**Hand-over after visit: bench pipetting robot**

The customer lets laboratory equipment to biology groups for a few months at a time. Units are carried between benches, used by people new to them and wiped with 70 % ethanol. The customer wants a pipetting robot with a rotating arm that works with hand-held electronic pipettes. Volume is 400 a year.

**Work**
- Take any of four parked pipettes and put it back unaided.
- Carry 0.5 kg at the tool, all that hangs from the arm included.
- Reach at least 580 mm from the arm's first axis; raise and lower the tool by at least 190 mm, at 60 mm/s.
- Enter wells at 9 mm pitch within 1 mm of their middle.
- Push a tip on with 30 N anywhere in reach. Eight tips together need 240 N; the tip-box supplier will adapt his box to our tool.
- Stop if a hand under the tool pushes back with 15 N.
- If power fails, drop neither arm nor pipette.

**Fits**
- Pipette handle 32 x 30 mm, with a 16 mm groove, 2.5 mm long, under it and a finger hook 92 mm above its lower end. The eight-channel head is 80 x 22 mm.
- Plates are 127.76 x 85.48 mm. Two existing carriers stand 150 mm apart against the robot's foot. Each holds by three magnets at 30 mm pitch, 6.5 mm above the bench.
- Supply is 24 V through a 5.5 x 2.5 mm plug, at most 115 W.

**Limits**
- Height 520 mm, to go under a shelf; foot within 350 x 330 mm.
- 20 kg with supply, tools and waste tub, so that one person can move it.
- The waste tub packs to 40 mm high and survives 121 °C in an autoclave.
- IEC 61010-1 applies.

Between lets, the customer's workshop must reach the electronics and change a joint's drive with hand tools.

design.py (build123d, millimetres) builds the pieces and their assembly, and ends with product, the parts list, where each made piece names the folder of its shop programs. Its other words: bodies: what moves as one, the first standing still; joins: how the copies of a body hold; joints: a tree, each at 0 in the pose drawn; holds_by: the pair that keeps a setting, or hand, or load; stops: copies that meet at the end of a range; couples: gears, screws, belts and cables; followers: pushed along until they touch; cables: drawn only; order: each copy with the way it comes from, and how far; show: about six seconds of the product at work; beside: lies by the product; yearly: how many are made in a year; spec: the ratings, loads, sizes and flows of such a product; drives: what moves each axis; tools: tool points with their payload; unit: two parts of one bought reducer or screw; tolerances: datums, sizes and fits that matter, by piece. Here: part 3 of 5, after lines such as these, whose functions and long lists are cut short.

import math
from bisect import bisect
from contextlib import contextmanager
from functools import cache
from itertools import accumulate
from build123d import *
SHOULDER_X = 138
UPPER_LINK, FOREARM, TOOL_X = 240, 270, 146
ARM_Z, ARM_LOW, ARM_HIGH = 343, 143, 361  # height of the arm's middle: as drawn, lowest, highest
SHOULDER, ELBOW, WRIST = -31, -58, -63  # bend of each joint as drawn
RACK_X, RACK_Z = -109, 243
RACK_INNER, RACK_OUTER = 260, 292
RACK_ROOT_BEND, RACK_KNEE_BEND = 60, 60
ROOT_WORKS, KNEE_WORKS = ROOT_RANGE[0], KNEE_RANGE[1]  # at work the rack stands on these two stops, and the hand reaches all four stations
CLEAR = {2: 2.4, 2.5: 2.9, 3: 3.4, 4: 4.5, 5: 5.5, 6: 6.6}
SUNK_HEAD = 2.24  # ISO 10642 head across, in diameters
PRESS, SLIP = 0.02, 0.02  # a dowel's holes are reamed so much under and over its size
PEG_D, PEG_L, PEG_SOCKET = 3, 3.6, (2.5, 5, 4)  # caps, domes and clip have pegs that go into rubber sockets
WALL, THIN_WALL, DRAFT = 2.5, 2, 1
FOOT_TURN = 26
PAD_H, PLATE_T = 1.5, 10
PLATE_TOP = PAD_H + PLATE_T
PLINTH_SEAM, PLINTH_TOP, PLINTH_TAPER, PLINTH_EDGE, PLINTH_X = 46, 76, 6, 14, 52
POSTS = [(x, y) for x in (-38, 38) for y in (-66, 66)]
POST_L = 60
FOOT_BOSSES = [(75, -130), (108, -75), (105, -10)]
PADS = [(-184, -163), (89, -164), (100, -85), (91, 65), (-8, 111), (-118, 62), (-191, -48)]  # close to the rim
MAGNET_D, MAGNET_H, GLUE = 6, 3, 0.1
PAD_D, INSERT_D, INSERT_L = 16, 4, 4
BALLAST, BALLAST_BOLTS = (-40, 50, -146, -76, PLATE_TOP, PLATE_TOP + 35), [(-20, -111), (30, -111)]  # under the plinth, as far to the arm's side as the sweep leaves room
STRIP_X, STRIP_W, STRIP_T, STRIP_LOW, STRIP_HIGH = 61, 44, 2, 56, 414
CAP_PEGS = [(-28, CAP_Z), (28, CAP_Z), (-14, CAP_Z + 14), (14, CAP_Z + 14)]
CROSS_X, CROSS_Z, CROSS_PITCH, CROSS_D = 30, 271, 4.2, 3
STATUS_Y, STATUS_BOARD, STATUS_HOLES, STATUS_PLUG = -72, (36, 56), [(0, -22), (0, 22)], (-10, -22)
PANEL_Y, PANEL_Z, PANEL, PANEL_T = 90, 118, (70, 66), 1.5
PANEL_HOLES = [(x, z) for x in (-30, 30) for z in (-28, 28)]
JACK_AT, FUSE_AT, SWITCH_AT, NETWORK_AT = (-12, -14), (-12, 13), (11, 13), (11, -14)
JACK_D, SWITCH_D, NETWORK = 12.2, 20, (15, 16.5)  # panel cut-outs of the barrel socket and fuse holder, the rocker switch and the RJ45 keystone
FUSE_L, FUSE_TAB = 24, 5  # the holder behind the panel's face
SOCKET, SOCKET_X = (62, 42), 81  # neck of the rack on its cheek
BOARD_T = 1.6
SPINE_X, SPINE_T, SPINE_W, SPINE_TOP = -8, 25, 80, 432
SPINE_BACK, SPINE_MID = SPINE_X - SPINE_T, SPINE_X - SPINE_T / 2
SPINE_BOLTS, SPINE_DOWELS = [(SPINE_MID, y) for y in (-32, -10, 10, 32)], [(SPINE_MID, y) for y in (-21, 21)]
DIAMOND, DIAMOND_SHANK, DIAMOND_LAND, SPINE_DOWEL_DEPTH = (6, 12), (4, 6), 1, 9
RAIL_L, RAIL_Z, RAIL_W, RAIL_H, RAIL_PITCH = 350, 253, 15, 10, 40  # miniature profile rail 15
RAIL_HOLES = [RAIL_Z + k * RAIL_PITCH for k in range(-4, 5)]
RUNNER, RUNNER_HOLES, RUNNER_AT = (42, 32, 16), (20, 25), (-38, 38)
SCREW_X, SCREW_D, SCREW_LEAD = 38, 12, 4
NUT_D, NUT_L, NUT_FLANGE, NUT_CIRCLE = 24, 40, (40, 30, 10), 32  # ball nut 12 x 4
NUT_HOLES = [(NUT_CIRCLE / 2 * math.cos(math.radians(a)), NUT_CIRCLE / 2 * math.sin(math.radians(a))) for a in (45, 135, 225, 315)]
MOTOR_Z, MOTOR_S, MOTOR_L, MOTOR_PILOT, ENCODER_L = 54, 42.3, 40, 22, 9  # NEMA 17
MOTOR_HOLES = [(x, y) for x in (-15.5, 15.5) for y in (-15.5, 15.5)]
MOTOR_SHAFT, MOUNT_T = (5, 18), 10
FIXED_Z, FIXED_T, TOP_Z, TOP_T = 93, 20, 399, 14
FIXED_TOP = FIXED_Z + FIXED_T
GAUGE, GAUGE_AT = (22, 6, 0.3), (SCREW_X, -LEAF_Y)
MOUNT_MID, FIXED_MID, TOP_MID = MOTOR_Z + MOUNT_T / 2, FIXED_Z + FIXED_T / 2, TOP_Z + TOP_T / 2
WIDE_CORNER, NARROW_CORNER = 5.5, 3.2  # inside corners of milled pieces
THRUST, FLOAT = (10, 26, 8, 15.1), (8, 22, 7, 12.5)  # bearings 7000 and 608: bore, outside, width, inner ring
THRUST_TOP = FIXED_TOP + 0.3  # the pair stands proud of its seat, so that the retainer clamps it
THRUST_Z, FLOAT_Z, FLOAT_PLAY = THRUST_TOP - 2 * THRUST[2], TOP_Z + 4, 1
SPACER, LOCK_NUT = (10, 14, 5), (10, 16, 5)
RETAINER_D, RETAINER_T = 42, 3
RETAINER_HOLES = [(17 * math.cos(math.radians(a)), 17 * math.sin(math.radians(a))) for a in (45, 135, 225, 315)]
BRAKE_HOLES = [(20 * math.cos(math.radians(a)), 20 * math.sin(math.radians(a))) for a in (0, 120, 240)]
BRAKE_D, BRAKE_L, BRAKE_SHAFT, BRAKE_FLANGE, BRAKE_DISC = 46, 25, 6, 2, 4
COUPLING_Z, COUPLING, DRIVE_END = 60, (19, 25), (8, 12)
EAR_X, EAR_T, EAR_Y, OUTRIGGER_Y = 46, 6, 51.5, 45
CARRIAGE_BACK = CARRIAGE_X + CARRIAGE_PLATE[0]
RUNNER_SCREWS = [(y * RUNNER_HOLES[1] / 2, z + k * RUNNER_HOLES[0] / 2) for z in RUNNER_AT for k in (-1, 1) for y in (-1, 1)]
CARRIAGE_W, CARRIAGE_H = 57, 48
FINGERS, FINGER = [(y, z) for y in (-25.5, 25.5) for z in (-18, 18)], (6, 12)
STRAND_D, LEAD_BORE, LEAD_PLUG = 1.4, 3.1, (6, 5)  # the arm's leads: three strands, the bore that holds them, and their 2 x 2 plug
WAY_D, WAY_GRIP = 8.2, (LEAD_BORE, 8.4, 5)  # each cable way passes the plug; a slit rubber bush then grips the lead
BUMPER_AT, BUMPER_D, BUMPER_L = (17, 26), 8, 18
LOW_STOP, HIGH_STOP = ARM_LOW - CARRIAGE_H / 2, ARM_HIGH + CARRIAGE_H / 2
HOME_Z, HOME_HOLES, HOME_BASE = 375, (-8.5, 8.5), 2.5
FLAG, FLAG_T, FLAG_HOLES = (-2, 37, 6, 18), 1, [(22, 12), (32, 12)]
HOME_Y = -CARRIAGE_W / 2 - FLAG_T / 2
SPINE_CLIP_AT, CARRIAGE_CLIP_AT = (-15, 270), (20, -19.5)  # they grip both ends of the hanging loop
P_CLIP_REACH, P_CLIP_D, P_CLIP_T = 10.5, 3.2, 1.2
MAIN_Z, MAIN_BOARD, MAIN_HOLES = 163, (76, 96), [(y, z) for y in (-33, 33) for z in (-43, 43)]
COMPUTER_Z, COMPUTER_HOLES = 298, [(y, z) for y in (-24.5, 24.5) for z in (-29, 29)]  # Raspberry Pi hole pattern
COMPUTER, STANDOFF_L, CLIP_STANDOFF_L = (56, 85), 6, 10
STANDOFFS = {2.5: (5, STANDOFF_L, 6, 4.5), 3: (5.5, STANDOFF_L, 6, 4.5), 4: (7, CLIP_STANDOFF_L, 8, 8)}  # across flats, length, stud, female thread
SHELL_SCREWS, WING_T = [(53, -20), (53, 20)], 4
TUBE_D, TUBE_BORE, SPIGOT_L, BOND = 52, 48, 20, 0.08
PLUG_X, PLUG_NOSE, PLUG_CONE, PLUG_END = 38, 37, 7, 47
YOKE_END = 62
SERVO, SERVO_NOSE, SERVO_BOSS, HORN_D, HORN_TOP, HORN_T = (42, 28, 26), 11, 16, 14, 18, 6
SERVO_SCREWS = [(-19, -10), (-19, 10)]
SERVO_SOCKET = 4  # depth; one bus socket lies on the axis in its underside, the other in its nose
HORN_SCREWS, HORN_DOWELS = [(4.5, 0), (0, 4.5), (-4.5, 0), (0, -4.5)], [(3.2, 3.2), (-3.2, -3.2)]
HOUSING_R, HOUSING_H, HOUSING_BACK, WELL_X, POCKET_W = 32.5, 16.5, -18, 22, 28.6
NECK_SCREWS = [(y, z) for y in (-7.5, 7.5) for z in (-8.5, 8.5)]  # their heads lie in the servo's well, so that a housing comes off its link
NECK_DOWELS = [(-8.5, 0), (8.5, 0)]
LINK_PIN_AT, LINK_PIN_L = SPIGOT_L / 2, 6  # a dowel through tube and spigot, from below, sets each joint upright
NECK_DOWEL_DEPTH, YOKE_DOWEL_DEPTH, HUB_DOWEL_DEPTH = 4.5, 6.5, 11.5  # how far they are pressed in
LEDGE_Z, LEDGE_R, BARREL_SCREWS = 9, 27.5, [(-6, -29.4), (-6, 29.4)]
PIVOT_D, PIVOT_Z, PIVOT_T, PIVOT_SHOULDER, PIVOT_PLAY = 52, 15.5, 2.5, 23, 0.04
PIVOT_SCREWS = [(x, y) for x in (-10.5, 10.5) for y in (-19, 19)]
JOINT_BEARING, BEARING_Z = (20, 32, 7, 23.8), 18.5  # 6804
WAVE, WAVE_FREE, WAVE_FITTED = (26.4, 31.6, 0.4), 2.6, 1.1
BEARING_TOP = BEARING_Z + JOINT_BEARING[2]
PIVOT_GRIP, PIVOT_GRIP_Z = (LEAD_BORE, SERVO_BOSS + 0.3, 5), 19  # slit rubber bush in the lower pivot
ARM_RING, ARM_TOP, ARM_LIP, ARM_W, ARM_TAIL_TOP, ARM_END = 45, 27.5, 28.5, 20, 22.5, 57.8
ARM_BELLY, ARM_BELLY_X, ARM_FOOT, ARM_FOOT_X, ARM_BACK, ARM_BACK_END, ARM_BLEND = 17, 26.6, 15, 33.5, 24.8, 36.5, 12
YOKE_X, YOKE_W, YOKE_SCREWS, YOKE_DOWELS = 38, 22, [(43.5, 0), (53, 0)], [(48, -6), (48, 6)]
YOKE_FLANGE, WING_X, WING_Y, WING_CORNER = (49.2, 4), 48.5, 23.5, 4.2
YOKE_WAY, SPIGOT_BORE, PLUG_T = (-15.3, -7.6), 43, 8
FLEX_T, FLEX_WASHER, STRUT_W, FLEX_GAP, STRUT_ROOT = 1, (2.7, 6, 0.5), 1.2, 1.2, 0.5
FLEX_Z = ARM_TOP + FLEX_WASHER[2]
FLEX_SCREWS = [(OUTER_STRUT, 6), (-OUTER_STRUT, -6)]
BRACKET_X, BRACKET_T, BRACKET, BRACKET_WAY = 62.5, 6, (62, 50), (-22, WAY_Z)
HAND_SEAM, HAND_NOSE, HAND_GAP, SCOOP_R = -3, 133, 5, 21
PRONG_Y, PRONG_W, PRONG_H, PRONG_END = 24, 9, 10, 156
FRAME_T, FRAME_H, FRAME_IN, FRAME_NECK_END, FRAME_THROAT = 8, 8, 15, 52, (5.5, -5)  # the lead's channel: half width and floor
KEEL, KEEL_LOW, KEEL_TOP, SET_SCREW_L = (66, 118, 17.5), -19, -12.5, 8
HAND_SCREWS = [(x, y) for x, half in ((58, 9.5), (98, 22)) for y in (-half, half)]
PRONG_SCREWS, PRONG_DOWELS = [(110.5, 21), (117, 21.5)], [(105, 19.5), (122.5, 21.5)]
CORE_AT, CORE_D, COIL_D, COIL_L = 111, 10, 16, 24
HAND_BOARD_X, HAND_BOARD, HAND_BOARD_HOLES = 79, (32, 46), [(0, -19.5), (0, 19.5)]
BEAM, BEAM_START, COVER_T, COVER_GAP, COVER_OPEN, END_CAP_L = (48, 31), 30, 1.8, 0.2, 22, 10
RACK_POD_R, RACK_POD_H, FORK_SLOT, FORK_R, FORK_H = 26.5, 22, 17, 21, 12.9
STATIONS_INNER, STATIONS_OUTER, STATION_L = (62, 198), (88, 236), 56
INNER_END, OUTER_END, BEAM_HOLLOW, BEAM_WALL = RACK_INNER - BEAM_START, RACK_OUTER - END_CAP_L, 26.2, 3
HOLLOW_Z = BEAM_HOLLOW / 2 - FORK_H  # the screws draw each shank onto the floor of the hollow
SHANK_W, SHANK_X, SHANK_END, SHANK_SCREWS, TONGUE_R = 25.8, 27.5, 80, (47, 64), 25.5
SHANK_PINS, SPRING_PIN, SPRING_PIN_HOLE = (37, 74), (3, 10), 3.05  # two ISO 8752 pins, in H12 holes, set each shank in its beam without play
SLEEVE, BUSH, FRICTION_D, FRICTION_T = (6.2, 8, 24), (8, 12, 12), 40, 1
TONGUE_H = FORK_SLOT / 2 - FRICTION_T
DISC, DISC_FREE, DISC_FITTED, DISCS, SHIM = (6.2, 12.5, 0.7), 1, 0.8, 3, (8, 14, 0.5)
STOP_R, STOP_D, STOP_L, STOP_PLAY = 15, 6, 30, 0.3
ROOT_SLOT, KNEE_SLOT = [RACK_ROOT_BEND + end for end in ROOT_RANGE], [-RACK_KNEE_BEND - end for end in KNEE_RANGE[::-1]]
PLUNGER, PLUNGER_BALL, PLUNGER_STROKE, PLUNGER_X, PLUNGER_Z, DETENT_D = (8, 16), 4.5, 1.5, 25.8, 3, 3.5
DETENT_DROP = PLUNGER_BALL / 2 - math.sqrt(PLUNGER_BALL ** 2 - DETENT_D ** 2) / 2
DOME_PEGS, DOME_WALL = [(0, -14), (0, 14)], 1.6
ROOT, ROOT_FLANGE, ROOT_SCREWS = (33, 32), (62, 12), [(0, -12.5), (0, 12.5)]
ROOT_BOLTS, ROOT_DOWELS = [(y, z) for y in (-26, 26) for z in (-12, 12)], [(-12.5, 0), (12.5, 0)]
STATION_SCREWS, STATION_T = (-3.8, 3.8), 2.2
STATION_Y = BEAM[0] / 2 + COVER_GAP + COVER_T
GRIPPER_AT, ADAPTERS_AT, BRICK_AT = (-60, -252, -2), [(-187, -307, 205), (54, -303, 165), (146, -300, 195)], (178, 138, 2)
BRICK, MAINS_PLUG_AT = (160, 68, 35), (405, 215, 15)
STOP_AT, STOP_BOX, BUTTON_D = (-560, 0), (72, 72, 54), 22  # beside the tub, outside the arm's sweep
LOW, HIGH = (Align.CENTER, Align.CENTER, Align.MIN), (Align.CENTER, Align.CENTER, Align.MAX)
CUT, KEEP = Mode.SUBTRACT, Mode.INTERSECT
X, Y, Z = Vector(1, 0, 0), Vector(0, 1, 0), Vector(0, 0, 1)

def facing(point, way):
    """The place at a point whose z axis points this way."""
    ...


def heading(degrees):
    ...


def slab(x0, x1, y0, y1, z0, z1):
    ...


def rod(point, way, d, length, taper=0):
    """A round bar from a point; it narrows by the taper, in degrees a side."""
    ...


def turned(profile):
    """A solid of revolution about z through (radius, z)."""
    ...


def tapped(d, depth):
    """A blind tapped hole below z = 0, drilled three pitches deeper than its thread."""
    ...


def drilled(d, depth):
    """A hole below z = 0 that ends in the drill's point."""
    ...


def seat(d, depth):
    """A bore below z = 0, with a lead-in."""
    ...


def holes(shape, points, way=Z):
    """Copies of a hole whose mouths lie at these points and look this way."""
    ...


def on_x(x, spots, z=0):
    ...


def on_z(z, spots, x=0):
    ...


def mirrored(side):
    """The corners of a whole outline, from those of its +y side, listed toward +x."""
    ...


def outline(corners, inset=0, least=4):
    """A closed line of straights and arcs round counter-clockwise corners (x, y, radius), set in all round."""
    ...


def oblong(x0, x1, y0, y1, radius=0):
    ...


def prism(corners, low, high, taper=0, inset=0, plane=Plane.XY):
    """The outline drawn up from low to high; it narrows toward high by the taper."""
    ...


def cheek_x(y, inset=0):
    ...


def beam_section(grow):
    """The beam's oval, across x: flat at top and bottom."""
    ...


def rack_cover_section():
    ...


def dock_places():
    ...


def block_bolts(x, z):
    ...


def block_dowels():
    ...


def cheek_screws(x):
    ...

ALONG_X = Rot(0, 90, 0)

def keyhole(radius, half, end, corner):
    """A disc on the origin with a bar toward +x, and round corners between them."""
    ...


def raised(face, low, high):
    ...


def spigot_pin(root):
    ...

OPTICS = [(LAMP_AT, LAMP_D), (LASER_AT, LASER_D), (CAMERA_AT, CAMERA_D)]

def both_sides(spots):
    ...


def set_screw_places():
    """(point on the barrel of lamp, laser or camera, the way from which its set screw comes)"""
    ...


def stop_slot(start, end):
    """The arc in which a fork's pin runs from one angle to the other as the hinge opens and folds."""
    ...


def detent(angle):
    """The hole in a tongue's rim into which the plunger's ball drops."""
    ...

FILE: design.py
def make_rack_root():
    """Its origin is the root hinge, and its x the column's."""
    (wide, high), (span, thick), face, back = ROOT, ROOT_FLANGE, WALL - SOCKET_X - RACK_X, SPINE_BACK - RACK_X
    with BuildPart() as root:
        add(prism(mirrored([(-TONGUE_R, TONGUE_R, TONGUE_R), (face, TONGUE_R, 3), (face + 12, wide / 2, WIDE_CORNER), (back, wide / 2, 0)]), -TONGUE_H, TONGUE_H))
        add(prism(mirrored([(face, wide / 2, 0), (back - thick, wide / 2, WIDE_CORNER), (back - thick, span / 2, 1), (back, span / 2, 0)]), -high / 2, high / 2))
        add(holes(seat(BUSH[1], FORK_SLOT), [(0, 0, TONGUE_H)]), mode=CUT)
        add(raised(stop_slot(*ROOT_SLOT), -TONGUE_H, TONGUE_H), mode=CUT)
        add(detent(180 + RACK_ROOT_BEND + ROOT_WORKS), mode=CUT)
        add([rod(point, -X, CLEAR[4], thick) for point in on_x(back, ROOT_BOLTS)], mode=CUT)
        add(holes(drilled(4 + SLIP, 8), on_x(back, ROOT_DOWELS), X), mode=CUT)
        add(holes(tapped(3, 7), on_x(face, ROOT_SCREWS), -X), mode=CUT)
    return root.part


def shank_holes():
    threads = holes(tapped(3, 9), [(x, 0, -FORK_H) for x in SHANK_SCREWS], -Z)
    return threads + holes(drilled(SPRING_PIN_HOLE, SPRING_PIN[1] - 1), [(x, 0, -FORK_H) for x in SHANK_PINS], -Z)


def make_rack_fork():
    with BuildPart() as fork:
        add(raised(keyhole(FORK_R, SHANK_W / 2, SHANK_END, WIDE_CORNER), -FORK_H, FORK_H))
        add(slab(-SHANK_X, SHANK_X, -SHANK_X, SHANK_X, -FORK_SLOT / 2, FORK_SLOT / 2), mode=CUT)
        add(holes(seat(SLEEVE[1] + SLIP, 2 * FORK_H), [(0, 0, FORK_H)]), mode=CUT)
        add(rod((-STOP_R, 0, -FORK_H), Z, STOP_D + SLIP, 2 * FORK_H), mode=CUT)
        add([rod(point, Z, PEG_SOCKET[1] + GLUE, 2 * FORK_H) for point in on_z(-FORK_H, DOME_PEGS)], mode=CUT)
        add([rod((SHANK_X, 0, PLUNGER_Z), X, PLUNGER[0], PLUNGER[1]), rod((SHANK_X + PLUNGER[1], 0, PLUNGER_Z), X, PLUNGER[0] + 0.5, SHANK_END)], mode=CUT)
        add(shank_holes(), mode=CUT)
    return fork.part


def make_rack_tongue():
    with BuildPart() as tongue:
        add(raised(keyhole(TONGUE_R, SHANK_W / 2, SHANK_END, WIDE_CORNER), -TONGUE_H, TONGUE_H))
        add(slab(SHANK_X, SHANK_END, -SHANK_W / 2, SHANK_W / 2, -FORK_H, FORK_H))
        add(holes(seat(BUSH[1], FORK_SLOT), [(0, 0, TONGUE_H)]), mode=CUT)
        add(raised(stop_slot(*KNEE_SLOT), -TONGUE_H, TONGUE_H), mode=CUT)
        add(detent(180 - RACK_KNEE_BEND - KNEE_WORKS), mode=CUT)
        add(shank_holes(), mode=CUT)
    return tongue.part


def rack_beam_section():
    with BuildSketch() as section:
        add(Face(outline(beam_section(-BEAM_WALL))))
        Rectangle(BEAM_HOLLOW + 5, BEAM[1], mode=CUT)
        fillet([v for v in section.vertices() if abs(v.X) < BEAM_HOLLOW / 2 + 3], 1)
        with Locations((0, HOLLOW_Z)):
            RectangleRounded(BEAM_HOLLOW, BEAM_HOLLOW, 0.3)
    return (Face(outline(beam_section(0))) - section.sketch).face()


def rack_length(section, end, hinges, stations, sizes):
    """A length of beam or cover, with holes from below for the shanks' screws and pins, and from the tools' side for the stations' screws."""
    screw, pin, side = sizes
    with BuildPart() as bar:
        add(Solid.extrude(Plane.YZ.offset(BEAM_START) * section, X * (end - BEAM_START)))
        for d, spots in ((screw, SHANK_SCREWS), (pin, SHANK_PINS)):
            add([rod((abs(hinge - x), 0, 0), -Z, d, BEAM[1]) for hinge in hinges for x in spots], mode=CUT)
        add([rod((x + k, BEAM_HOLLOW / 2 + 5, 0), Y, side, BEAM[1]) for x in stations for k in STATION_SCREWS], mode=CUT)
    return bar.part


BEAM_HOLES, COVER_HOLES = (CLEAR[3], SPRING_PIN_HOLE, 3), (6.2, CLEAR[4], CLEAR[3])


def make_inner_beam():
    return rack_length(rack_beam_section(), INNER_END, (0, RACK_INNER), STATIONS_INNER, BEAM_HOLES)


def make_outer_beam():
    return rack_length(rack_beam_section(), OUTER_END, (0,), STATIONS_OUTER, BEAM_HOLES)


def make_inner_cover():
    return rack_length(rack_cover_section(), INNER_END, (0, RACK_INNER), STATIONS_INNER, COVER_HOLES)


def make_outer_cover():
    return rack_length(rack_cover_section(), OUTER_END, (0,), STATIONS_OUTER, COVER_HOLES)


# ---- Bought parts
HEADS = {"ISO4762": {2: (3.8, 2), 2.5: (4.5, 2.5), 3: (5.5, 3), 4: (7, 4), 5: (8.5, 5)}, "ISO7380": {2.5: (4.7, 1.4), 3: (5.7, 1.65), 4: (7.6, 2.2), 6: (10.5, 3.3)}, "TAPPING": {2.2: (4.2, 1.8), 2.9: (5.5, 2.4)}}
KEYS = {"ISO4762": {2: 1.5, 2.5: 2, 3: 2.5, 4: 3, 5: 4}, "ISO7380": {2.5: 1.5, 3: 2, 4: 2.5, 6: 4}, "ISO4026": {3: 1.5}, "ISO10642": {2.5: 1.5, 3: 2, 4: 2.5, 6: 4}}


def hexagon(across, low, high):
    return raised(Face(Wire.make_polygon([heading(30 + 60 * k) * (across / math.sqrt(3)) for k in range(6)])), low, high)


def sizes_of(name):
    return [float(size) for size in name.split()[1].lstrip("M").split("x")]


@cache
def make_screw(name):
    standard, (d, length) = name.split()[0], sizes_of(name)
    r = d / 2
    if standard == "ISO10642":
        top, head = 0, [(r, r - SUNK_HEAD * r), (SUNK_HEAD * r, 0)]
    elif standard == "ISO4026":
        top, head = 0, [(r, 0)]
    else:
        across, top = HEADS[standard][d]
        crown = {"ISO4762": [(1, 0.9), (0.9, 1)], "ISO7380": [(1, 0.15), (0.85, 0.55), (0.5, 1)], "TAPPING": [(1, 0.5), (0.9, 0.8), (0.65, 1)]}[standard]
        head = [(r, 0), (across / 2, 0), *((a * across / 2, b * top) for a, b in crown)]
    tip = [(0.2 * r, -length), (r, 0.8 * d - length)] if standard == "TAPPING" else [(0.78 * r, -length), (r, 0.1 * d - length)]
    with BuildPart() as screw:
        add(turned([(0, -length), *tip, *head, (0, top)]))
        if standard == "TAPPING":
            with Locations((0, 0, top)):
                for turn in (0, 90):
                    Box(d, d / 4, top, rotation=(0, 0, turn), mode=CUT)
        else:
            add(hexagon(KEYS[standard][d], top - 0.4 * d, top), mode=CUT)
    return screw.part


@cache
def make_pin(d, length, edge=0.1):
    """A dowel, magnet or bumper, standing on z = 0."""
    with BuildPart() as pin:
        Cylinder(d / 2, length, align=LOW)
        chamfer(pin.edges().filter_by(GeomType.CIRCLE), edge * d)
    return pin.part

def make_diamond_pin():
    """Its shoulder stands on z = 0. On its head four flats leave two lands, which face along x."""
    (d, length), land = DIAMOND, DIAMOND_LAND / 2
    flank = math.sqrt(d * d / 4 - land * land)
    waist, shank = land + flank * math.tan(math.radians(30)), DIAMOND_SHANK[0] / 2
    with BuildPart() as pin:
        add(turned([(0, -DIAMOND_SHANK[1]), (shank - 0.3, -DIAMOND_SHANK[1]), (shank, 0.6 - DIAMOND_SHANK[1]), (shank, 0), (d / 2, 0), (d / 2, length - 4), (d / 2 - 1, length), (0, length)]))
        add([prism([(-flank, s * land, 0), (0, s * waist, 0), (flank, s * land, 0), (flank, s * d, 0), (-flank, s * d, 0)][::s], 0, length) for s in (-1, 1)], mode=CUT)
    return pin.part


@cache
def make_spring_pin():
    """Standing on z = 0, a little larger than the hole in which it presses."""
    (d, length), r = SPRING_PIN, SPRING_PIN_HOLE / 2 + 0.025
    with BuildPart() as pin:
        add(turned([(0.3 * d, 0), (r - 0.3, 0), (r, 0.6), (r, length - 0.6), (r - 0.3, length), (0.3 * d, length)]))
        add(slab(-0.18, 0.18, -d, 0, 0, length), mode=CUT)
    return pin.part


@cache
def make_ring(bore, outside, width):
    """A bush, washer or spacer, standing on z = 0."""
    with BuildPart() as ring:
        Cylinder(outside / 2, width, align=LOW)
        Hole(bore / 2)
    return ring.part


def revolved(profile):
    with BuildPart() as piece:
        with BuildSketch(Plane.XZ):
            Polygon(*profile, align=None)
        revolve(axis=Axis.Z)
    return piece.part


def make_inner_ring(bearing):
    bore, _, width, ring = bearing
    return revolved([(bore / 2 + 0.3, 0), (ring / 2, 0), (ring / 2, width), (bore / 2 + 0.3, width), (bore / 2, width - 0.3), (bore / 2, 0.3)])


def make_outer_ring(bearing):
    _, outside, width, ring = bearing
    return revolved([(ring / 2 + 0.2, 0), (outside / 2 - 0.3, 0), (outside / 2, 0.3), (outside / 2, width - 0.3), (outside / 2 - 0.3, width), (ring / 2 + 0.2, width)])


def make_insert():
    with BuildPart() as insert:
        Cylinder(INSERT_D / 2, INSERT_L, align=HIGH)
        Hole(1.5)
    return insert.part


def make_pad():
    return revolved([(0, -PAD_H), (0.42 * PAD_D, -PAD_H), (PAD_D / 2, 0), (0, 0)])


def make_post():
    with BuildPart() as post:
        add(hexagon(7, 0, POST_L))
        add([rod((0, 0, 0), Z, 4, 10), rod((0, 0, POST_L), -Z, 4, 10)], mode=CUT)
    return post.part


@cache
def make_standoff(d):
    across, length, stud, female = STANDOFFS[d]
    with BuildPart() as standoff:
        add(hexagon(across, 0, length))
        Cylinder(d / 2, stud, align=HIGH)
        add(rod((0, 0, length), -Z, d, female), mode=CUT)
    return standoff.part


def make_nut(d, across, high):
    with BuildPart() as nut:
        add(hexagon(across, 0, high))
        Hole(d / 2)
    return nut.part


def make_disc_spring():
    """As fitted: flatter than its free height."""
    bore, outside, thick = DISC
    return revolved([(outside / 2, 0), (outside / 2, thick), (bore / 2, DISC_FITTED), (bore / 2, DISC_FITTED - thick)])


def make_wave_washer():
    """As fitted: lower than its free height."""
    bore, outside, thick = WAVE
    rise = (WAVE_FITTED - thick) / 2
    rims = [Edge.make_spline([heading(a) * (d / 2) + Z * rise * (1 + math.cos(math.radians(3 * a))) for a in range(0, 360, 10)], periodic=True) for d in (bore, outside)]
    with BuildPart() as washer:
        extrude(Face.make_surface_from_curves(*rims), amount=thick, dir=Z)
    return washer.part


def make_plunger():
    """Its nose is on z = 0."""
    (d, length), r = PLUNGER, PLUNGER_BALL / 2
    lip = 0.12 * r
    with BuildPart() as body:
        Cylinder(d / 2, length, align=HIGH)
        chamfer(body.edges().filter_by(GeomType.CIRCLE), 0.08 * d)
        Hole(math.sqrt(r * r - (r - PLUNGER_STROKE - lip) ** 2) + 0.02, lip)  # rolled in, keeps the ball
        add([rod((0, 0, -lip), -Z, 2 * r + 0.1, 0.6 * length), slab(-d, d, -0.6, 0.6, -length, 1.5 - length)], mode=CUT)
    return body.part


def make_plunger_ball():
    """As it stands out of the nose when it is free."""
    with BuildPart() as ball:
        with Locations((0, 0, PLUNGER_STROKE - PLUNGER_BALL / 2)):
            Sphere(PLUNGER_BALL / 2)
    return ball.part


def make_gauge():
    with BuildPart() as gauge:
        Box(*GAUGE, align=LOW)
    return gauge.part


def rail_section(play):
    half, groove = RAIL_W / 2 + play, RAIL_W / 2 - 1 + play
    return [(-y, z, 0) for y, z in ((half, RAIL_H + play), (half, 8.2 - play), (groove, 7), (half, 5.8 + play), (half, 0))] + [(y, z, 0) for y, z in ((half, 0), (half, 5.8 + play), (groove, 7), (half, 8.2 - play), (half, RAIL_H + play))]


def make_rail():
    with BuildPart() as rail:
        add(prism(rail_section(0), -RAIL_L / 2, RAIL_L / 2, plane=Plane.YZ))
        with Locations(*[(z - RAIL_Z, 0, RAIL_H) for z in RAIL_HOLES]):
            CounterBoreHole(1.75, 3, 4.5)
    return rail.part


def runner_holes():
    return [(x * RUNNER_HOLES[0] / 2, y * RUNNER_HOLES[1] / 2, RUNNER[2]) for x in (-1, 1) for y in (-1, 1)]


def make_runner():
    long, wide, high = RUNNER
    with BuildPart() as runner:
        add(slab(-long / 2, long / 2, -wide / 2, wide / 2, 4, high))
        add(prism(rail_section(0.03), -long, long, plane=Plane.YZ), mode=CUT)
        add([rod(point, -Z, 3, 4) for point in runner_holes()], mode=CUT)
    return runner.part


DRIVE_TOP = COUPLING_Z + COUPLING[1]


def make_ball_screw():
    """At its height in the column, with its ends turned for bearings, coupling and brake."""
    steps = [(DRIVE_END[0], DRIVE_TOP - DRIVE_END[1]), (THRUST[0], DRIVE_TOP), (SCREW_D, THRUST_TOP), (FLOAT[0] + PRESS / 4, FLOAT_Z), (BRAKE_SHAFT, TOP_Z + TOP_T - 1), (0, TOP_Z + TOP_T + 12)]
    with BuildPart() as screw:
        for (d, low), (_, high) in zip(steps, steps[1:]):
            add(rod((0, 0, low), Z, d, high - low))
        add(slab(BRAKE_SHAFT / 2 - 0.5, BRAKE_SHAFT, -3, 3, TOP_Z + TOP_T, steps[-1][1]), mode=CUT)
    return screw.part


def make_ball_nut():
    across, flats, thick = NUT_FLANGE
    with BuildPart() as nut:
        Cylinder(across / 2, thick, align=LOW)
        Box(flats, across, thick, align=LOW, mode=KEEP)
        Cylinder(NUT_D / 2, NUT_L - thick, align=HIGH)
        Hole(SCREW_D / 2 + 0.2)
        add([rod(point, Z, CLEAR[4], thick) for point in on_z(0, NUT_HOLES)], mode=CUT)
    return nut.part


def make_stepper():
    with BuildPart() as motor:
        Box(MOTOR_S, MOTOR_S, MOTOR_L, align=HIGH)
        chamfer(motor.edges().filter_by(Axis.Z), 4)
        Cylinder(MOTOR_PILOT / 2, 2, align=LOW)
        add(rod((0, 0, -MOTOR_L), -Z, 36, ENCODER_L))
        add(rod((0, 0, 2), -Z, MOTOR_SHAFT[0] + 0.06, 22), mode=CUT)
        add([rod(point, -Z, 3, 4.5) for point in on_z(0, MOTOR_HOLES)], mode=CUT)
    return motor.part


def make_stepper_shaft():
    d, out = MOTOR_SHAFT
    with BuildPart() as shaft:
        add(rod((0, 0, -20), Z, d, out + 20))
        add(slab(d / 2 - 0.5, d, -d, d, 4, out), mode=CUT)
    return shaft.part


def make_coupling():
    d, length = COUPLING
    with BuildPart() as coupling:
        Cylinder(d / 2, length, align=LOW)
        Hole(MOTOR_SHAFT[0] / 2)
        add(rod((0, 0, length), -Z, DRIVE_END[0], DRIVE_END[1] + 0.5), mode=CUT)
        add([Pos(0, 0, length / 2 + z) * make_ring(d - 6, d + 1, 0.6) for z in (-3, -0.3, 2.4)], mode=CUT)
    return coupling.part


def make_brake():
    with BuildPart() as brake:
        Cylinder(BRAKE_D / 2, BRAKE_L, align=LOW)
        Hole(5.75)
        add(rod((0, 0, BRAKE_FLANGE), Z, 34, BRAKE_DISC), mode=CUT)
        add([rod(point, Z, 3.2, BRAKE_L) for point in on_z(0, BRAKE_HOLES)], mode=CUT)
    return brake.part


def make_brake_rotor():
    with BuildPart() as rotor:
        add([rod((0, 0, BRAKE_FLANGE), Z, 33, BRAKE_DISC), rod((0, 0, BRAKE_FLANGE), Z, 10.5, 2 * BRAKE_DISC)])
        add(rod((0, 0, 0), Z, BRAKE_SHAFT, BRAKE_L) - slab(BRAKE_SHAFT / 2 - 0.5, BRAKE_SHAFT, -3, 3, 0, BRAKE_L), mode=CUT)
    return rotor.part


def make_home_switch():
    with BuildPart() as switch:
        Box(6.4, 22, HOME_BASE, align=LOW)
        with Locations((0, -4), (0, 4)):
            Box(6.4, 4, 11, align=LOW)
        with Locations(*[(0, y) for y in HOME_HOLES]):
            Hole(1.1)
    return switch.part


def make_p_clip():
    """Its origin is under its screw."""
    loop = P_CLIP_D / 2 + P_CLIP_T
    with BuildPart() as clip:
        add([slab(-P_CLIP_REACH, 5, -5, 5, 0, 2 * P_CLIP_T), rod((-P_CLIP_REACH, -5, loop), Y, 2 * loop, 10)])
        add(rod((-P_CLIP_REACH, -5, loop), Y, P_CLIP_D, 10), mode=CUT)
        Hole(2.2)
    return clip.part


def make_computer():
    """A single-board computer, with its processor and its network and USB sockets on top."""
    wide, long = COMPUTER
    top = COMPUTER_HOLES[-1][1] + 3.5
    with BuildPart() as computer:
        add(prism(oblong(-wide / 2, wide / 2, top - long, top, 3), 0, BOARD_T))
        with Locations(*COMPUTER_HOLES):
            Hole(1.35)
        add([slab(-8, 8, -4, 12, BOARD_T, 5), slab(-26, -10, top - long, top - long + 20, BOARD_T, 15), slab(-6, 26, top - long, top - long + 16, BOARD_T, 16)])
    return computer.part


def make_jack():
    with BuildPart() as jack:
        Cylinder(6.9, 2, align=LOW)
        Cylinder(6, 14, align=HIGH)
        add(rod((0, 0, 2), -Z, 5.6, 10), mode=CUT)
        add([slab(-1.1, 1.1, y - 0.2, y + 0.2, -18.5, -14) for y in (0, -4)])
    return jack.part


def make_fuse_holder():
    """With its fuse under a slotted cap, which unscrews from outside."""
    with BuildPart() as holder:
        Cylinder(7.5, 3, align=LOW)
        Cylinder(5.5, 7, align=LOW)
        Cylinder(6, 12, align=HIGH)
        Cylinder(5, FUSE_L, align=HIGH)
        add(slab(-4, 4, -0.6, 0.6, 5.5, 7), mode=CUT)
        add([slab(-1.4, 1.4, y - 0.25, y + 0.25, -FUSE_L - FUSE_TAB, -FUSE_L) for y in (-3, 3)])
    return holder.part


def make_dc_plug():
    return revolved([(0, -7.5), (2.75, -7.5), (2.75, 2), (5, 2), (5, 17), (3, 24), (0, 24)])


def make_rocker_switch():
    r = SWITCH_D / 2
    with BuildPart() as switch:
        add(turned([(0, -14), (r - 0.15, -14), (r - 0.15, -7), (r + 0.5, -PANEL_T - 0.4), (r, -PANEL_T), (r, 0), (r + 1.5, 0), (r + 1, 2), (0, 2)]))
        add(prism([(-7, 2, 0), (7, 2, 0), (7, 4.5, 0), (0, 2.6, 0), (-7, 2.4, 0)], -8, 8, plane=Plane.YZ) & rod((0, 0, 0), Z, 16.6, 6))
        add([slab(-2.4, 2.4, y - 0.4, y + 0.4, -22, -14) for y in (-3.5, 3.5)])
    return switch.part


def make_network_socket():
    wide, high = NETWORK[0] / 2 - 0.15, NETWORK[1] / 2 - 0.15
    with BuildPart() as socket:
        add([slab(-wide, wide, -high, high, -22, 0), slab(-wide - 1, wide + 1, -high - 1, high + 1, 0, 1.5)])
        add(prism([(-high - 0.6, -PANEL_T, 0), (-high, -8, 0), (high, -8, 0), (high + 0.6, -PANEL_T, 0)], -3, 3, plane=Plane.YZ))
        add([slab(-5.9, 5.9, -2.5, 4.5, -13, 2), slab(-3, 3, -5.5, 0, -13, 2)], mode=CUT)
    return socket.part


def make_brick():
    with BuildPart() as brick:
        Box(*BRICK, align=LOW)
        fillet(brick.edges(), 5)
    return brick.part


def make_mains_plug():
    with BuildPart() as plug:
        add(prism([(0, -6, 2), (22, -17.5, 10), (40, -17.5, 1), (40, 17.5, 1), (22, 17.5, 10), (0, 6, 2)], 0, 13.7))  # CEE 7/16
        add([rod((40, y, 6.85), X, 4, 19) for y in (-9.5, 9.5)])
    return plug.part


def make_stop_box():
    with BuildPart() as box:
        Box(*STOP_BOX, align=LOW)
        fillet(box.edges().filter_by(Axis.Z), 4)
        add(rod((0, 0, STOP_BOX[2]), -Z, BUTTON_D - PRESS, 12), mode=CUT)
    return box.part


def make_stop_button():
    """Its collar stands on z = 0."""
    r = BUTTON_D / 2
    return revolved([(0, -10), (r - 0.5, -10), (r, -9.5), (r, 0), (15, 0), (15, 10), (20, 12), (20, 18), (14, 24), (0, 24)])


def make_servo():
    long, wide, high = SERVO
    with BuildPart() as case:
        add(prism(oblong(SERVO_NOSE - long, SERVO_NOSE, -wide / 2, wide / 2, 4), PIVOT_Z - high, PIVOT_Z))
        add(rod((0, 0, PIVOT_Z), Z, SERVO_BOSS - 0.05, 1.5))
        add(rod((0, 0, HORN_TOP), -Z, HORN_D + 0.06, HORN_T), mode=CUT)
        add([rod(point, -Z, 2.5, 5) for point in on_z(PIVOT_Z, SERVO_SCREWS)], mode=CUT)
        with Locations(Plane.YZ.offset(SERVO_NOSE).location, facing((0, 0, PIVOT_Z - high), -Z)):
            Box(*LEAD_PLUG, SERVO_SOCKET, align=HIGH, mode=CUT)
    return case.part


def make_servo_output():
    with BuildPart() as output:
        add(rod((0, 0, HORN_TOP), -Z, HORN_D, HORN_T))
        add([rod(point, -Z, 2, HORN_T - 0.3) for point in on_z(HORN_TOP, HORN_SCREWS)], mode=CUT)
        add([rod(point, -Z, 2 + SLIP, 3) for point in on_z(HORN_TOP, HORN_DOWELS)], mode=CUT)
    return output.part


def make_holding_magnet():
    with BuildPart() as magnet:
        Cylinder(CORE_D / 2, 2 * FRAME_IN - GLUE)
        Cylinder(COIL_D / 2, COIL_L)
    return magnet.part


@cache
def make_optic(d, length, collar):
    """A lamp, laser or camera: a barrel that hangs from its collar on z = 0."""
    with BuildPart() as optic:
        Cylinder(d / 2, length, align=HIGH)
        Cylinder(d / 2 + collar, 3, align=LOW)
        add(rod((0, 0, -length), Z, 0.7 * d, 0.6), mode=CUT)
    return optic.part


# ---- Assembly. Each copy is listed once, in the order in which it goes in.
# Screws in metal, the hinge nuts and the lift's lock nut get thread locker, which is not listed as a join
# The arm's leads come finished and tested. Each is drawn through its ways by its small plug before the slit bushes go in; the order does not list them
COPIES, JOINS, ORDER = {}, [], [[]]
HERE, FLIP, ABOUT = Location(), Rot(180, 0, 0), Rot(0, 0, 180)


def way_in(frame, way):
    return [round(v, 4) for v in frame.x_axis.direction * way.X + frame.y_axis.direction * way.Y + frame.z_axis.direction * way.Z]


def point_in(frame, point):
    return [round(v, 3) for v in (frame * Pos(*point)).position]


def copy_of(piece, body, place):
    copies = COPIES.setdefault(piece, [])
    copies.append((body, place))
    return f"{piece}-{len(copies)}"


def step(names, way=None, travel=30, frame=HERE):
    ORDER[-1].append({"put": names} | ({"from": way_in(frame, way), "travel": travel} if way else {}))
    return names


def put(piece, body, spots=(HERE,), way=None, travel=30, frame=HERE, join=None):
    """Copies of a piece at places in a frame. They come from one way; join is (copy, how)."""
    names = step([copy_of(piece, body, frame * spot) for spot in spots], way, travel, frame)
    JOINS.extend([name, *join] for name in names if join)
    return names[0]


def screws(name, body, points, way, frame=HERE, well=0):
    put(f"Screw {name}", body, [facing(point, way) for point in points], way, sizes_of(name)[1] + 1 + well, frame)


def dowels(size, body, points, way, depth, into, frame=HERE):
    put(f"Dowel {size}", body, [facing(Vector(point) - way * depth, way) for point in points], way, depth + 1, frame, (into, "press"))


def bearing(name, inner_body, outer_body, spot, way, frame=HERE):
    return step([copy_of(f"{name} {ring} ring", body, frame * spot) for ring, body in (("inner", inner_body), ("outer", outer_body))], way, 30, frame)


def cable_bush(body, into, point, frame):
    """Pushed in flush with a face that looks toward the joint."""
    put("Cable bush", body, [facing(point, X)], -X, WAY_GRIP[2] + 1, frame, (into, "press"))


def pegged(piece, body, into, points, way, frame, how="glue"):
    """Fits rubber sockets at these points, and pushes the piece's pegs into them."""
    sockets = [put("Peg socket", body, [facing(point, -way)], way, PEG_SOCKET[2] + 1, frame, (into, how)) for point in points]
    cover = put(piece, body, way=way, travel=15, frame=frame)
    JOINS.extend([cover, socket, "press"] for socket in sockets)


def cable_clip(body, point):
    frame = Plane(point, X, Y).location
    put("Cable clip", body, way=Z, travel=10, frame=frame)
    screws("ISO7380 M4x8", body, [(0, 0, 2 * P_CLIP_T)], Z, frame)


@contextmanager
def aside(name, way, travel, frame=HERE):
    """What is put inside this block is built on the bench and goes in as one."""
    ORDER.append([])
    yield
    steps = ORDER.pop()
    ORDER[-1].append({"group": name, "steps": steps})
    step([f"@{name}"], way, travel, frame)


def places(piece):
    return [place for _, place in COPIES[piece]]


AT_CARRIAGE, AT_SCREW, AT_FOOT = Pos(0, 0, ARM_Z), Pos(SCREW_X, 0), Rot(0, 0, FOOT_TURN)
AT_BRACKET = Pos(SHOULDER_X, 0, ARM_Z) * ABOUT
AT_UPPER = Pos(SHOULDER_X, 0, ARM_Z) * Rot(0, 0, SHOULDER)
AT_ELBOW = AT_UPPER * Pos(UPPER_LINK, 0) * ABOUT
AT_FOREARM = AT_UPPER * Pos(UPPER_LINK, 0) * Rot(0, 0, ELBOW)
AT_WRIST = AT_FOREARM * Pos(FOREARM, 0) * ABOUT
AT_HAND = AT_FOREARM * Pos(FOREARM, 0) * Rot(0, 0, WRIST)
AT_ROOT = Pos(RACK_X, 0, RACK_Z)
AT_INNER = AT_ROOT * Rot(0, 0, 180 + RACK_ROOT_BEND)
AT_KNEE = AT_INNER * Pos(RACK_INNER, 0) * ABOUT
AT_OUTER = AT_INNER * Pos(RACK_INNER, 0) * Rot(0, 0, RACK_KNEE_BEND)
AT_PANEL = Plane.XZ.location * Pos(0, PANEL_Z, -PANEL_Y)
AT_STATUS = Plane.XZ.location * Pos(CROSS_X, CROSS_Z, -STATUS_Y - BOARD_T)
AT_MAIN, AT_COMPUTER = (Plane((SPINE_BACK - STANDOFF_L, 0, z), across, -X).location for z, across in ((MAIN_Z, -Y), (COMPUTER_Z, Y)))
AT_BRICK, AT_MAINS = (AT_FOOT * Pos(x, y) * Rot(0, 0, turn) for x, y, turn in (BRICK_AT, MAINS_PLUG_AT))


def build_foot():
    plate = put("Base plate", "frame")
    put("Pad", "frame", [AT_FOOT * Pos(x, y, PAD_H) for x, y in PADS], -Z, 5, join=(plate, "glue"))
    put("Docking magnet", "frame", [AT_FOOT.inverse() * place * Pos(0, 0, -MAGNET_H) for place in dock_places()], -Y, 6, AT_FOOT, (plate, "glue"))
    dowels("6x20", "frame", on_z(PLATE_TOP, SPINE_DOWELS[:1]), Z, SPINE_DOWEL_DEPTH, plate)
    put("Diamond pin", "frame", [Pos(*SPINE_DOWELS[1], PLATE_TOP)], Z, DIAMOND_SHANK[1] + 1, join=(plate, "press"))  # its lands face across the line of the two pins
    put("Post", "frame", [Pos(x, y, PLATE_TOP) for x, y in POSTS], Z)
    screws("ISO10642 M4x16", "frame", on_z(PAD_H, POSTS), -Z)
    put("Ballast", "frame", way=Z)
    screws("ISO10642 M6x25", "frame", on_z(PAD_H, BALLAST_BOLTS), -Z)
    with aside("foot cover", Z, 80):
        cover = put("Foot cover", "frame")
        put("Insert", "frame", [Pos(x, y, PLATE_TOP) * FLIP for x, y in FOOT_BOSSES], -Z, 6, join=(cover, "press"))  # knurled and set with heat
    screws("ISO10642 M3x16", "frame", on_z(PAD_H, FOOT_BOSSES), -Z)
    put("Plinth", "frame", way=Z, travel=40)
    screws("ISO7380 M4x10", "frame", on_z(PLINTH_TOP, POSTS), Z)


def build_lift():
    spine = put("Spine", "frame")
    dowels("4x12", "frame", block_dowels(), X, 6, spine)
    dowels("4x12", "frame", on_x(SPINE_BACK, ROOT_DOWELS, RACK_Z), -X, 6, spine)
    put("Rail", "frame", [Plane((SPINE_X, 0, RAIL_Z), Z, X).location], X)
    screws("ISO4762 M3x12", "frame", [(SPINE_X + RAIL_H - 4.5, 0, z) for z in RAIL_HOLES], X)
    for z in RUNNER_AT:
        put("Runner", "carriage", [Plane((SPINE_X, 0, ARM_Z + z), Z, X).location], Z, 150)
    put("Home switch", "frame", [Plane((SPINE_X, HOME_Y, HOME_Z), Z, X).location], X)
    screws("ISO4762 M2x6", "frame", [(SPINE_X + HOME_BASE, HOME_Y + y, HOME_Z) for y in HOME_HOLES], X)
    with aside("carriage", X, 30):
        put("Carriage", "carriage", [AT_CARRIAGE])
        x, z = CARRIAGE_CLIP_AT
        put("Standoff M4", "carriage", [facing((x, CARRIAGE_W / 2, ARM_Z + z), Y)], Y, 10)
        cable_clip("carriage", (x, CARRIAGE_W / 2 + CLIP_STANDOFF_L, ARM_Z + z))
    screws("ISO4762 M3x10", "carriage", on_x(CARRIAGE_BACK, RUNNER_SCREWS, ARM_Z), X)
    put("Home flag", "carriage", [Pos(0, -CARRIAGE_W / 2, ARM_Z) * Plane.XZ.location], -Y, 10)
    screws("ISO7380 M3x6", "carriage", [(x, -CARRIAGE_W / 2 - FLAG_T, ARM_Z + z) for x, z in FLAG_HOLES], -Y)
    with aside("fixed bearing", X, 40):
        block = put("Fixed block", "frame")
        put("Strain gauge", "frame", [Pos(*GAUGE_AT, FIXED_TOP)], Z, 5, join=(block, "glue"))
        for z in (THRUST_Z, THRUST_Z + THRUST[2]):  # a matched pair, back to back; retainer and lock nut clamp it
            bearing("Thrust bearing", "screw", "frame", AT_SCREW * Pos(0, 0, z), Z)
        put("Retainer", "frame", [AT_SCREW * Pos(0, 0, THRUST_TOP)], Z, 10)
        screws("ISO10642 M3x8", "frame", on_z(THRUST_TOP + RETAINER_T, RETAINER_HOLES, SCREW_X), Z)
        put("Bumper", "frame", [Pos(*BUMPER_AT, LOW_STOP - BUMPER_L)], Z, 20, join=(block, "glue"))
    screws("ISO4762 M5x35", "frame", block_bolts(SPINE_BACK, FIXED_MID), -X)
    nut_z = ARM_Z + CARRIAGE_H / 2
    shaft, _ = step([copy_of("Ball screw", "screw", AT_SCREW), copy_of("Ball nut", "carriage", AT_SCREW * Pos(0, 0, nut_z))], Z, 310)
    screws("ISO7380 M4x16", "carriage", on_z(nut_z + NUT_FLANGE[2], NUT_HOLES, SCREW_X), Z)
    put("Bearing spacer", "screw", [AT_SCREW * Pos(0, 0, THRUST_Z - SPACER[2])], -Z)
    put("Lock nut", "screw", [AT_SCREW * Pos(0, 0, THRUST_Z - SPACER[2] - LOCK_NUT[2])], -Z)
    with aside("top block", Z, 50):
        block = put("Top block", "frame")
        put("Bumper", "frame", [Pos(*BUMPER_AT, HIGH_STOP)], -Z, 10, join=(block, "glue"))
    screws("ISO4762 M5x35", "frame", block_bolts(SPINE_BACK, TOP_MID), -X)
    floating, _ = bearing("Floating bearing", "screw", "frame", AT_SCREW * Pos(0, 0, FLOAT_Z), Z)  # pressed on while the screw's lower end is free to stand on the anvil
    with aside("lift motor", -Z, 60):
        _, rotor = step([copy_of(piece, body, AT_SCREW * Pos(0, 0, MOTOR_Z)) for piece, body in (("Stepper", "frame"), ("Stepper shaft", "screw"))])
        coupling = put("Coupling", "screw", [AT_SCREW * Pos(0, 0, COUPLING_Z)], Z, join=(rotor, "clamp"))
        put("Motor mount", "frame", way=Z, travel=40)
        screws("ISO4762 M3x14", "frame", on_z(MOTOR_Z + MOUNT_T, MOTOR_HOLES, SCREW_X), Z)
    screws("ISO4762 M5x35", "frame", block_bolts(SPINE_BACK, MOUNT_MID), -X)
    step([copy_of(piece, body, AT_SCREW * Pos(0, 0, TOP_Z + TOP_T)) for piece, body in (("Brake", "frame"), ("Brake rotor", "screw"))], Z)  # the rotor floats on the screw's flat
    screws("ISO4762 M3x30", "frame", on_z(TOP_Z + TOP_T + BRAKE_L, BRAKE_HOLES, SCREW_X), Z)
    JOINS.extend([[coupling, shaft, "clamp"], [floating, shaft, "press"]])


def fit_boards():
    for piece, frame, d, spots in (("Main board", AT_MAIN, 3, MAIN_HOLES), ("Computer", AT_COMPUTER, 2.5, COMPUTER_HOLES)):
        put(f"Standoff M{d}", "frame", [Pos(x, y, -STANDOFF_L) for x, y in spots], Z, 10, frame)
        put(piece, "frame", way=Z, frame=frame)
        screws(f"ISO4762 M{d}x5", "frame", on_z(BOARD_T, spots), Z, frame)
    cable_clip("frame", (SPINE_CLIP_AT[0], SPINE_W / 2, SPINE_CLIP_AT[1]))


def close_column():
    put("Slot strip", "frame", [Plane.YZ.offset(STRIP_X).location], Z)
    put("Arm cheek", "frame", way=X, travel=60)
    screws("ISO7380 M3x10", "frame", cheek_screws(STRIP_X + STRIP_T + THIN_WALL), X)
    screws("TAPPING 2.9x13", "frame", [(EAR_X, y, FIXED_MID) for y in (-EAR_Y, EAR_Y)], -X)
    with aside("front band", -X, 140):
        band = put("Front band", "frame")
        put("Light guide", "frame", way=Y, join=(band, "glue"))
        put("Status board", "frame", way=-Z, frame=AT_STATUS)
        screws("TAPPING 2.9x9.5", "frame", on_z(0, STATUS_HOLES), -Z, AT_STATUS)
    with aside("back band", -X, 140):
        put("Back band", "frame")
        with aside("connector panel", Z, 35, AT_PANEL):
            panel = put("Connector panel", "frame", frame=AT_PANEL)
            for piece, spot in (("Supply socket", JACK_AT), ("Fuse holder", FUSE_AT)):
                put(piece, "frame", [Pos(*spot) * FLIP], -Z, 35, AT_PANEL)
                put("Socket nut", "frame", [Pos(*spot, PANEL_T)], Z, 35, AT_PANEL)
            for piece, spot in (("Main switch", SWITCH_AT), ("Network socket", NETWORK_AT)):
                put(piece, "frame", [Pos(*spot) * FLIP], -Z, 25, AT_PANEL, (panel, "snap"))
        screws("TAPPING 2.2x6.5", "frame", on_z(PANEL_T, PANEL_HOLES), Z, AT_PANEL)
    fit_cap("Arm cheek-1", HERE)


def fit_cap(cheek, frame):
    pegged("Cap", "frame", cheek, [(cheek_x(y) - 0.2, y, z) for y, z in CAP_PEGS], X, frame)


def build_cartridge(joint, frame, body, yoke_body):
    """Housing, servo, pivots, bearings and barrel of one joint, on the end of its link."""
    with aside(f"{joint} housing", -X, 10, frame):
        housing = put("Joint housing", body, frame=frame)
        dowels("3x8", body, on_x(PLUG_X, NECK_DOWELS), X, NECK_DOWEL_DEPTH, housing, frame)
    screws("ISO4762 M4x25", body, on_x(WELL_X, NECK_SCREWS), -X, frame)
    with aside(f"{joint} servo", Z, 40, frame):  # the link's lead is plugged into its nose before it goes in
        step([copy_of("Servo", body, frame), copy_of("Servo output", yoke_body, YOKES[joint])])
        upper = put("Pivot", body, way=Z, travel=10, frame=frame)
        screws("ISO10642 M2.5x6", body, on_z(PIVOT_Z + PIVOT_T, SERVO_SCREWS), Z, frame)
    lower = put("Pivot", body, way=Z, travel=10, frame=frame * FLIP)
    for side, pivot in ((frame * FLIP, lower), (frame, upper)):
        screws("ISO10642 M3x8", body, on_z(PIVOT_Z + PIVOT_T, PIVOT_SCREWS), Z, side)
        inner, _ = bearing("Joint bearing", body, yoke_body, Pos(0, 0, BEARING_Z), Z, side)
        JOINS.append([inner, pivot, "press"])
    put("Barrel", body, way=Z, travel=45, frame=frame)
    screws("ISO4762 M2x6", body, on_z(LEDGE_Z + THIN_WALL, BARREL_SCREWS), Z, frame)
    return lower


def bond_link(body, piece, root, frames):
    """A tube with a spigot bonded into each end. The dowels go in while the bond is wet."""
    tube = put("Link tube", body, [Pos(root, 0) * ALONG_X], frame=frames[0])
    ends = [put(piece, body, way=-X, travel=SPIGOT_L + 5, frame=frame, join=(tube, "glue")) for frame in frames]
    for end, frame in zip(ends, frames):
        dowels(f"3x{LINK_PIN_L}", body, [spigot_pin(root)], -Z, LINK_PIN_L, end, frame)
    return ends


def fit_yoke_arm(body, side):
    """The arm is pressed onto the two dowels that stand in its post, then screwed down."""
    arm = put("Yoke arm", body, way=Z, travel=12, frame=side)
    feet = [(side * Pos(*spot, ARM_FOOT - YOKE_DOWEL_DEPTH)).position for spot in YOKE_DOWELS]
    JOINS.extend([arm, f"Dowel 4x10-{k + 1}", "press"] for k, place in enumerate(places("Dowel 4x10")) if place.position in feet)
    screws("ISO10642 M4x16", body, on_z(ARM_TAIL_TOP, YOKE_SCREWS), Z, side)


def open_yoke(post, body, frame, bush):
    """A post with its dowels, its lower arm and the wave washer in that arm's seat."""
    cable_bush(body, post, bush, frame)
    for side in (frame, frame * FLIP):
        dowels("4x10", body, on_z(ARM_FOOT, YOKE_DOWELS), Z, YOKE_DOWEL_DEPTH, post, side)
    fit_yoke_arm(body, frame * FLIP)
    put("Wave washer", body, [Pos(0, 0, -BEARING_TOP - WAVE_FITTED)], Z, 10, frame)


def close_joint(joint, body, pivot_body, lower_pivot):
    frame = YOKES[joint]
    put("Bearing shim", body, [Pos(0, 0, BEARING_TOP)], Z, 5, frame)
    fit_yoke_arm(body, frame)
    with aside(f"{joint} hub", Z, 15):
        hub = put("Drive hub", body, frame=frame)
        dowels("2x14", body, on_z(HORN_TOP, HORN_DOWELS), -Z, HUB_DOWEL_DEPTH, hub, frame)
    put("Disc washer", body, [Pos(*point) for point in on_z(ARM_TOP, FLEX_SCREWS)], Z, 5, frame)
    put("Flex disc", body, way=Z, travel=10, frame=frame)
    screws("ISO4762 M2x16", body, on_z(FLEX_Z + FLEX_T, HORN_SCREWS), Z, frame)
    screws("ISO7380 M2.5x8", body, on_z(FLEX_Z + FLEX_T, FLEX_SCREWS), Z, frame)
    put("Cable grip", pivot_body, [Pos(0, 0, PIVOT_GRIP_Z)], Z, 12, frame * FLIP, (lower_pivot, "press"))  # once the yoke's lead is plugged in through the pivot
    kind = "wrist" if joint == "wrist" else "joint"
    put(f"Upper {kind} shell", body, way=Z, travel=40, frame=frame)
    put(f"Lower {kind} shell", body, way=Z, travel=40, frame=frame * FLIP)
    screws("TAPPING 2.2x13", body, on_z(WING_T / 2 + THIN_WALL, SHELL_SCREWS), Z, frame * FLIP, 25)


YOKES = {"shoulder": AT_BRACKET, "elbow": AT_FOREARM, "wrist": AT_WRIST}


def build_arm():
    with aside("shoulder bracket", X, 30):
        open_yoke(put("Shoulder bracket", "carriage", frame=AT_BRACKET), "carriage", AT_BRACKET, (BRACKET_X, *BRACKET_WAY))
    screws("ISO10642 M3x25", "carriage", on_x(BRACKET_X, FINGERS), -X, AT_BRACKET)
    with aside("upper link", Z, 60):
        bond_link("upper arm", "Tube plug", PLUG_END, (AT_UPPER, AT_ELBOW))
        shoulder = build_cartridge("shoulder", AT_UPPER, "upper arm", "carriage")
        elbow = build_cartridge("elbow", AT_ELBOW, "upper arm", "forearm")
    close_joint("shoulder", "carriage", "upper arm", shoulder)
    with aside("forearm link", -Z, 60):
        frames = AT_FOREARM, AT_WRIST
        for post, frame in zip(bond_link("forearm", "Yoke block", YOKE_END, frames), frames):
            open_yoke(post, "forearm", frame, (YOKE_END - YOKE_FLANGE[1], *YOKE_WAY))
    close_joint("elbow", "forearm", "upper arm", elbow)
    with aside("wrist", Z, 60):
        frame = put("Hand frame", "hand", frame=AT_HAND)
        dowels("3x8", "hand", on_z(HAND_SEAM, both_sides(PRONG_DOWELS)), Z, NECK_DOWEL_DEPTH, frame, AT_HAND)
        wrist = build_cartridge("wrist", AT_HAND, "hand", "forearm")
    close_joint("wrist", "forearm", "hand", wrist)
    build_hand()

def build_hand():
    put("Hand bush", "hand", [facing((PLUG_X, 0, 0), X)], X, FRAME_T + 1, AT_HAND, ("Hand frame-1", "press"))
    for piece, (spot, _) in zip(("Lamp", "Laser", "Camera"), OPTICS):
        put(piece, "hand", [Pos(*spot, KEEL_TOP)], Z, 30, AT_HAND)
    for point, way in set_screw_places():
        screws(f"ISO4026 M3x{SET_SCREW_L}", "hand", [point + way * SET_SCREW_L], way, AT_HAND, 4)
    middle, spots = HAND_SEAM + PRONG_H / 2, [(HAND_BOARD_X + x, y) for x, y in HAND_BOARD_HOLES]
    prongs = [put(piece, "hand", [Pos(0, 0, middle) * side], Z, 15, AT_HAND) for piece, side in (("Prong", HERE), ("Slotted prong", FLIP))]
    screws("ISO4762 M3x16", "hand", on_z(HAND_SEAM + PRONG_H, both_sides(PRONG_SCREWS)), Z, AT_HAND)
    magnet = put("Holding magnet", "hand", [facing((CORE_AT, 0, middle), Y)], Z, 20, AT_HAND)
    JOINS.extend([magnet, prong, "glue"] for prong in prongs)
    put("Standoff M2.5", "hand", [Pos(x, y, HAND_SEAM) for x, y in spots], Z, 10, AT_HAND)
    put("Hand board", "hand", [Pos(HAND_BOARD_X, 0, HAND_SEAM + STANDOFF_L)], Z, 10, AT_HAND)
    screws("ISO4762 M2.5x5", "hand", on_z(HAND_SEAM + STANDOFF_L + BOARD_T, spots), Z, AT_HAND)
    seam = AT_HAND * Pos(0, 0, HAND_SEAM)
    put("Hand top", "hand", way=Z, travel=45, frame=seam)
    put("Hand bottom", "hand", way=Z, travel=45, frame=seam * FLIP)
    screws("TAPPING 2.2x16", "hand", on_z(FRAME_H + THIN_WALL, HAND_SCREWS), Z, seam * FLIP, 25)


def build_beam(name, body, frame):
    beam = put(f"{name} beam", body, frame=frame)
    put(f"{name} cover", body, way=X, travel=RACK_OUTER, frame=frame)
    return beam


def fit_stations(body, frame, stations):
    for x in stations:
        put("Station", body, [Pos(x, 0)], Y, 40, frame)
        screws("ISO10642 M3x8", body, [(x + k, STATION_Y + STATION_T, 0) for k in STATION_SCREWS], Y, frame)


def fix_shank(shank, beam, body, frame):
    """The pins' slots face across the beam."""
    for x in SHANK_PINS:
        pin = put("Spring pin", body, [Pos(x, 0, -BEAM[1] / 2)], -Z, SPRING_PIN[1] + 3, frame, (shank, "press"))
        JOINS.append([pin, beam, "press"])
    screws("ISO7380 M3x10", body, [(x, 0, -BEAM[1] / 2) for x in SHANK_SCREWS], -Z, frame)


def fit_fork(hinge, beam, frame, drop):
    """The plunger is screwed in through the shank; its ball lies on the tongue's rim, or drops in by so much."""
    with aside(f"{hinge} fork", -X, SHANK_END, frame):
        fork = put("Rack fork", "inner rack", frame=frame)
        step([copy_of("Plunger", "inner rack", frame * facing((PLUNGER_X, 0, PLUNGER_Z), -X)),
              copy_of("Plunger ball", f"{hinge} ball", frame * facing((TONGUE_R + PLUNGER_STROKE - drop, 0, PLUNGER_Z), -X))], X, SHANK_END, frame)
    fix_shank(fork, beam, "inner rack", frame)
    return fork


def close_rack_hinge(fork, frame, free_side):
    """With the tongue in the fork. The domes pull off, and then pin and bolt come out."""
    body, low = "inner rack", FORK_H + SHIM[2]
    put("Friction washer", body, [side * Pos(0, 0, TONGUE_H) for side in (HERE, FLIP)], free_side, 50, frame)
    put("Hinge sleeve", body, [Pos(0, 0, -SLEEVE[2] / 2)], Z, 30, frame)
    put("Shim", body, [Pos(0, 0, FORK_H)], Z, 5, frame)
    for k in range(DISCS):
        put("Disc spring", body, [Pos(0, 0, low + (k + k % 2) * DISC_FITTED) * Rot(180 * k, 0, 0)], Z, 5, frame)
    screws("ISO7380 M6x35", body, [(0, 0, low + DISCS * DISC_FITTED)], Z, frame)
    put("Hinge nut", body, [FLIP * Pos(0, 0, FORK_H)], -Z, 10, frame)
    pegged("Rack dome", body, fork, on_z(FORK_H, DOME_PEGS), Z, frame * FLIP)
    put(f"Dowel {STOP_D}x{STOP_L}", body, [Pos(-STOP_R, 0, -STOP_L / 2)], Z, STOP_L + 1, frame)
    pegged("Rack dome", body, fork, on_z(FORK_H, DOME_PEGS), Z, frame)


def build_rack():
    with aside("rack root", -X, 30):
        root = put("Rack root", "frame", [AT_ROOT])
        put("Hinge bush", "frame", [AT_ROOT * Pos(0, 0, -BUSH[2] / 2)], Z, 20, join=(root, "press"))
    screws("ISO4762 M4x20", "frame", on_x(SPINE_BACK - ROOT_FLANGE[1], ROOT_BOLTS, RACK_Z), -X)
    cheek = put("Rack cheek", "frame", way=-X, travel=110)
    screws("ISO10642 M3x8", "frame", on_x(-SOCKET_X, ROOT_SCREWS, RACK_Z), -X)
    screws("ISO7380 M3x8", "frame", cheek_screws(SPINE_BACK - THIN_WALL), -X, well=35)
    fit_cap(cheek, ABOUT)
    with aside("inner rack", X, 70, AT_INNER):
        beam = build_beam("Inner", "inner rack", AT_INNER)
        forks = fit_fork("root", beam, AT_INNER, 0), fit_fork("knee", beam, AT_KNEE, DETENT_DROP)
        fit_stations("inner rack", AT_INNER, STATIONS_INNER)
    close_rack_hinge(forks[0], AT_INNER, -Y)
    with aside("outer rack", -X, 70, AT_KNEE):
        beam = build_beam("Outer", "outer rack", AT_OUTER)
        tongue = put("Rack tongue", "outer rack", way=-X, travel=SHANK_END, frame=AT_OUTER)
        fix_shank(tongue, beam, "outer rack", AT_OUTER)
        fit_stations("outer rack", AT_OUTER, STATIONS_OUTER)
        put("Hinge bush", "outer rack", [Pos(0, 0, -BUSH[2] / 2)], Z, 20, AT_OUTER, (tongue, "press"))
        put("End cap", "outer rack", [Pos(OUTER_END, 0)], X, 10, AT_OUTER, (beam, "glue"))
    close_rack_hinge(forks[1], AT_KNEE, Y)
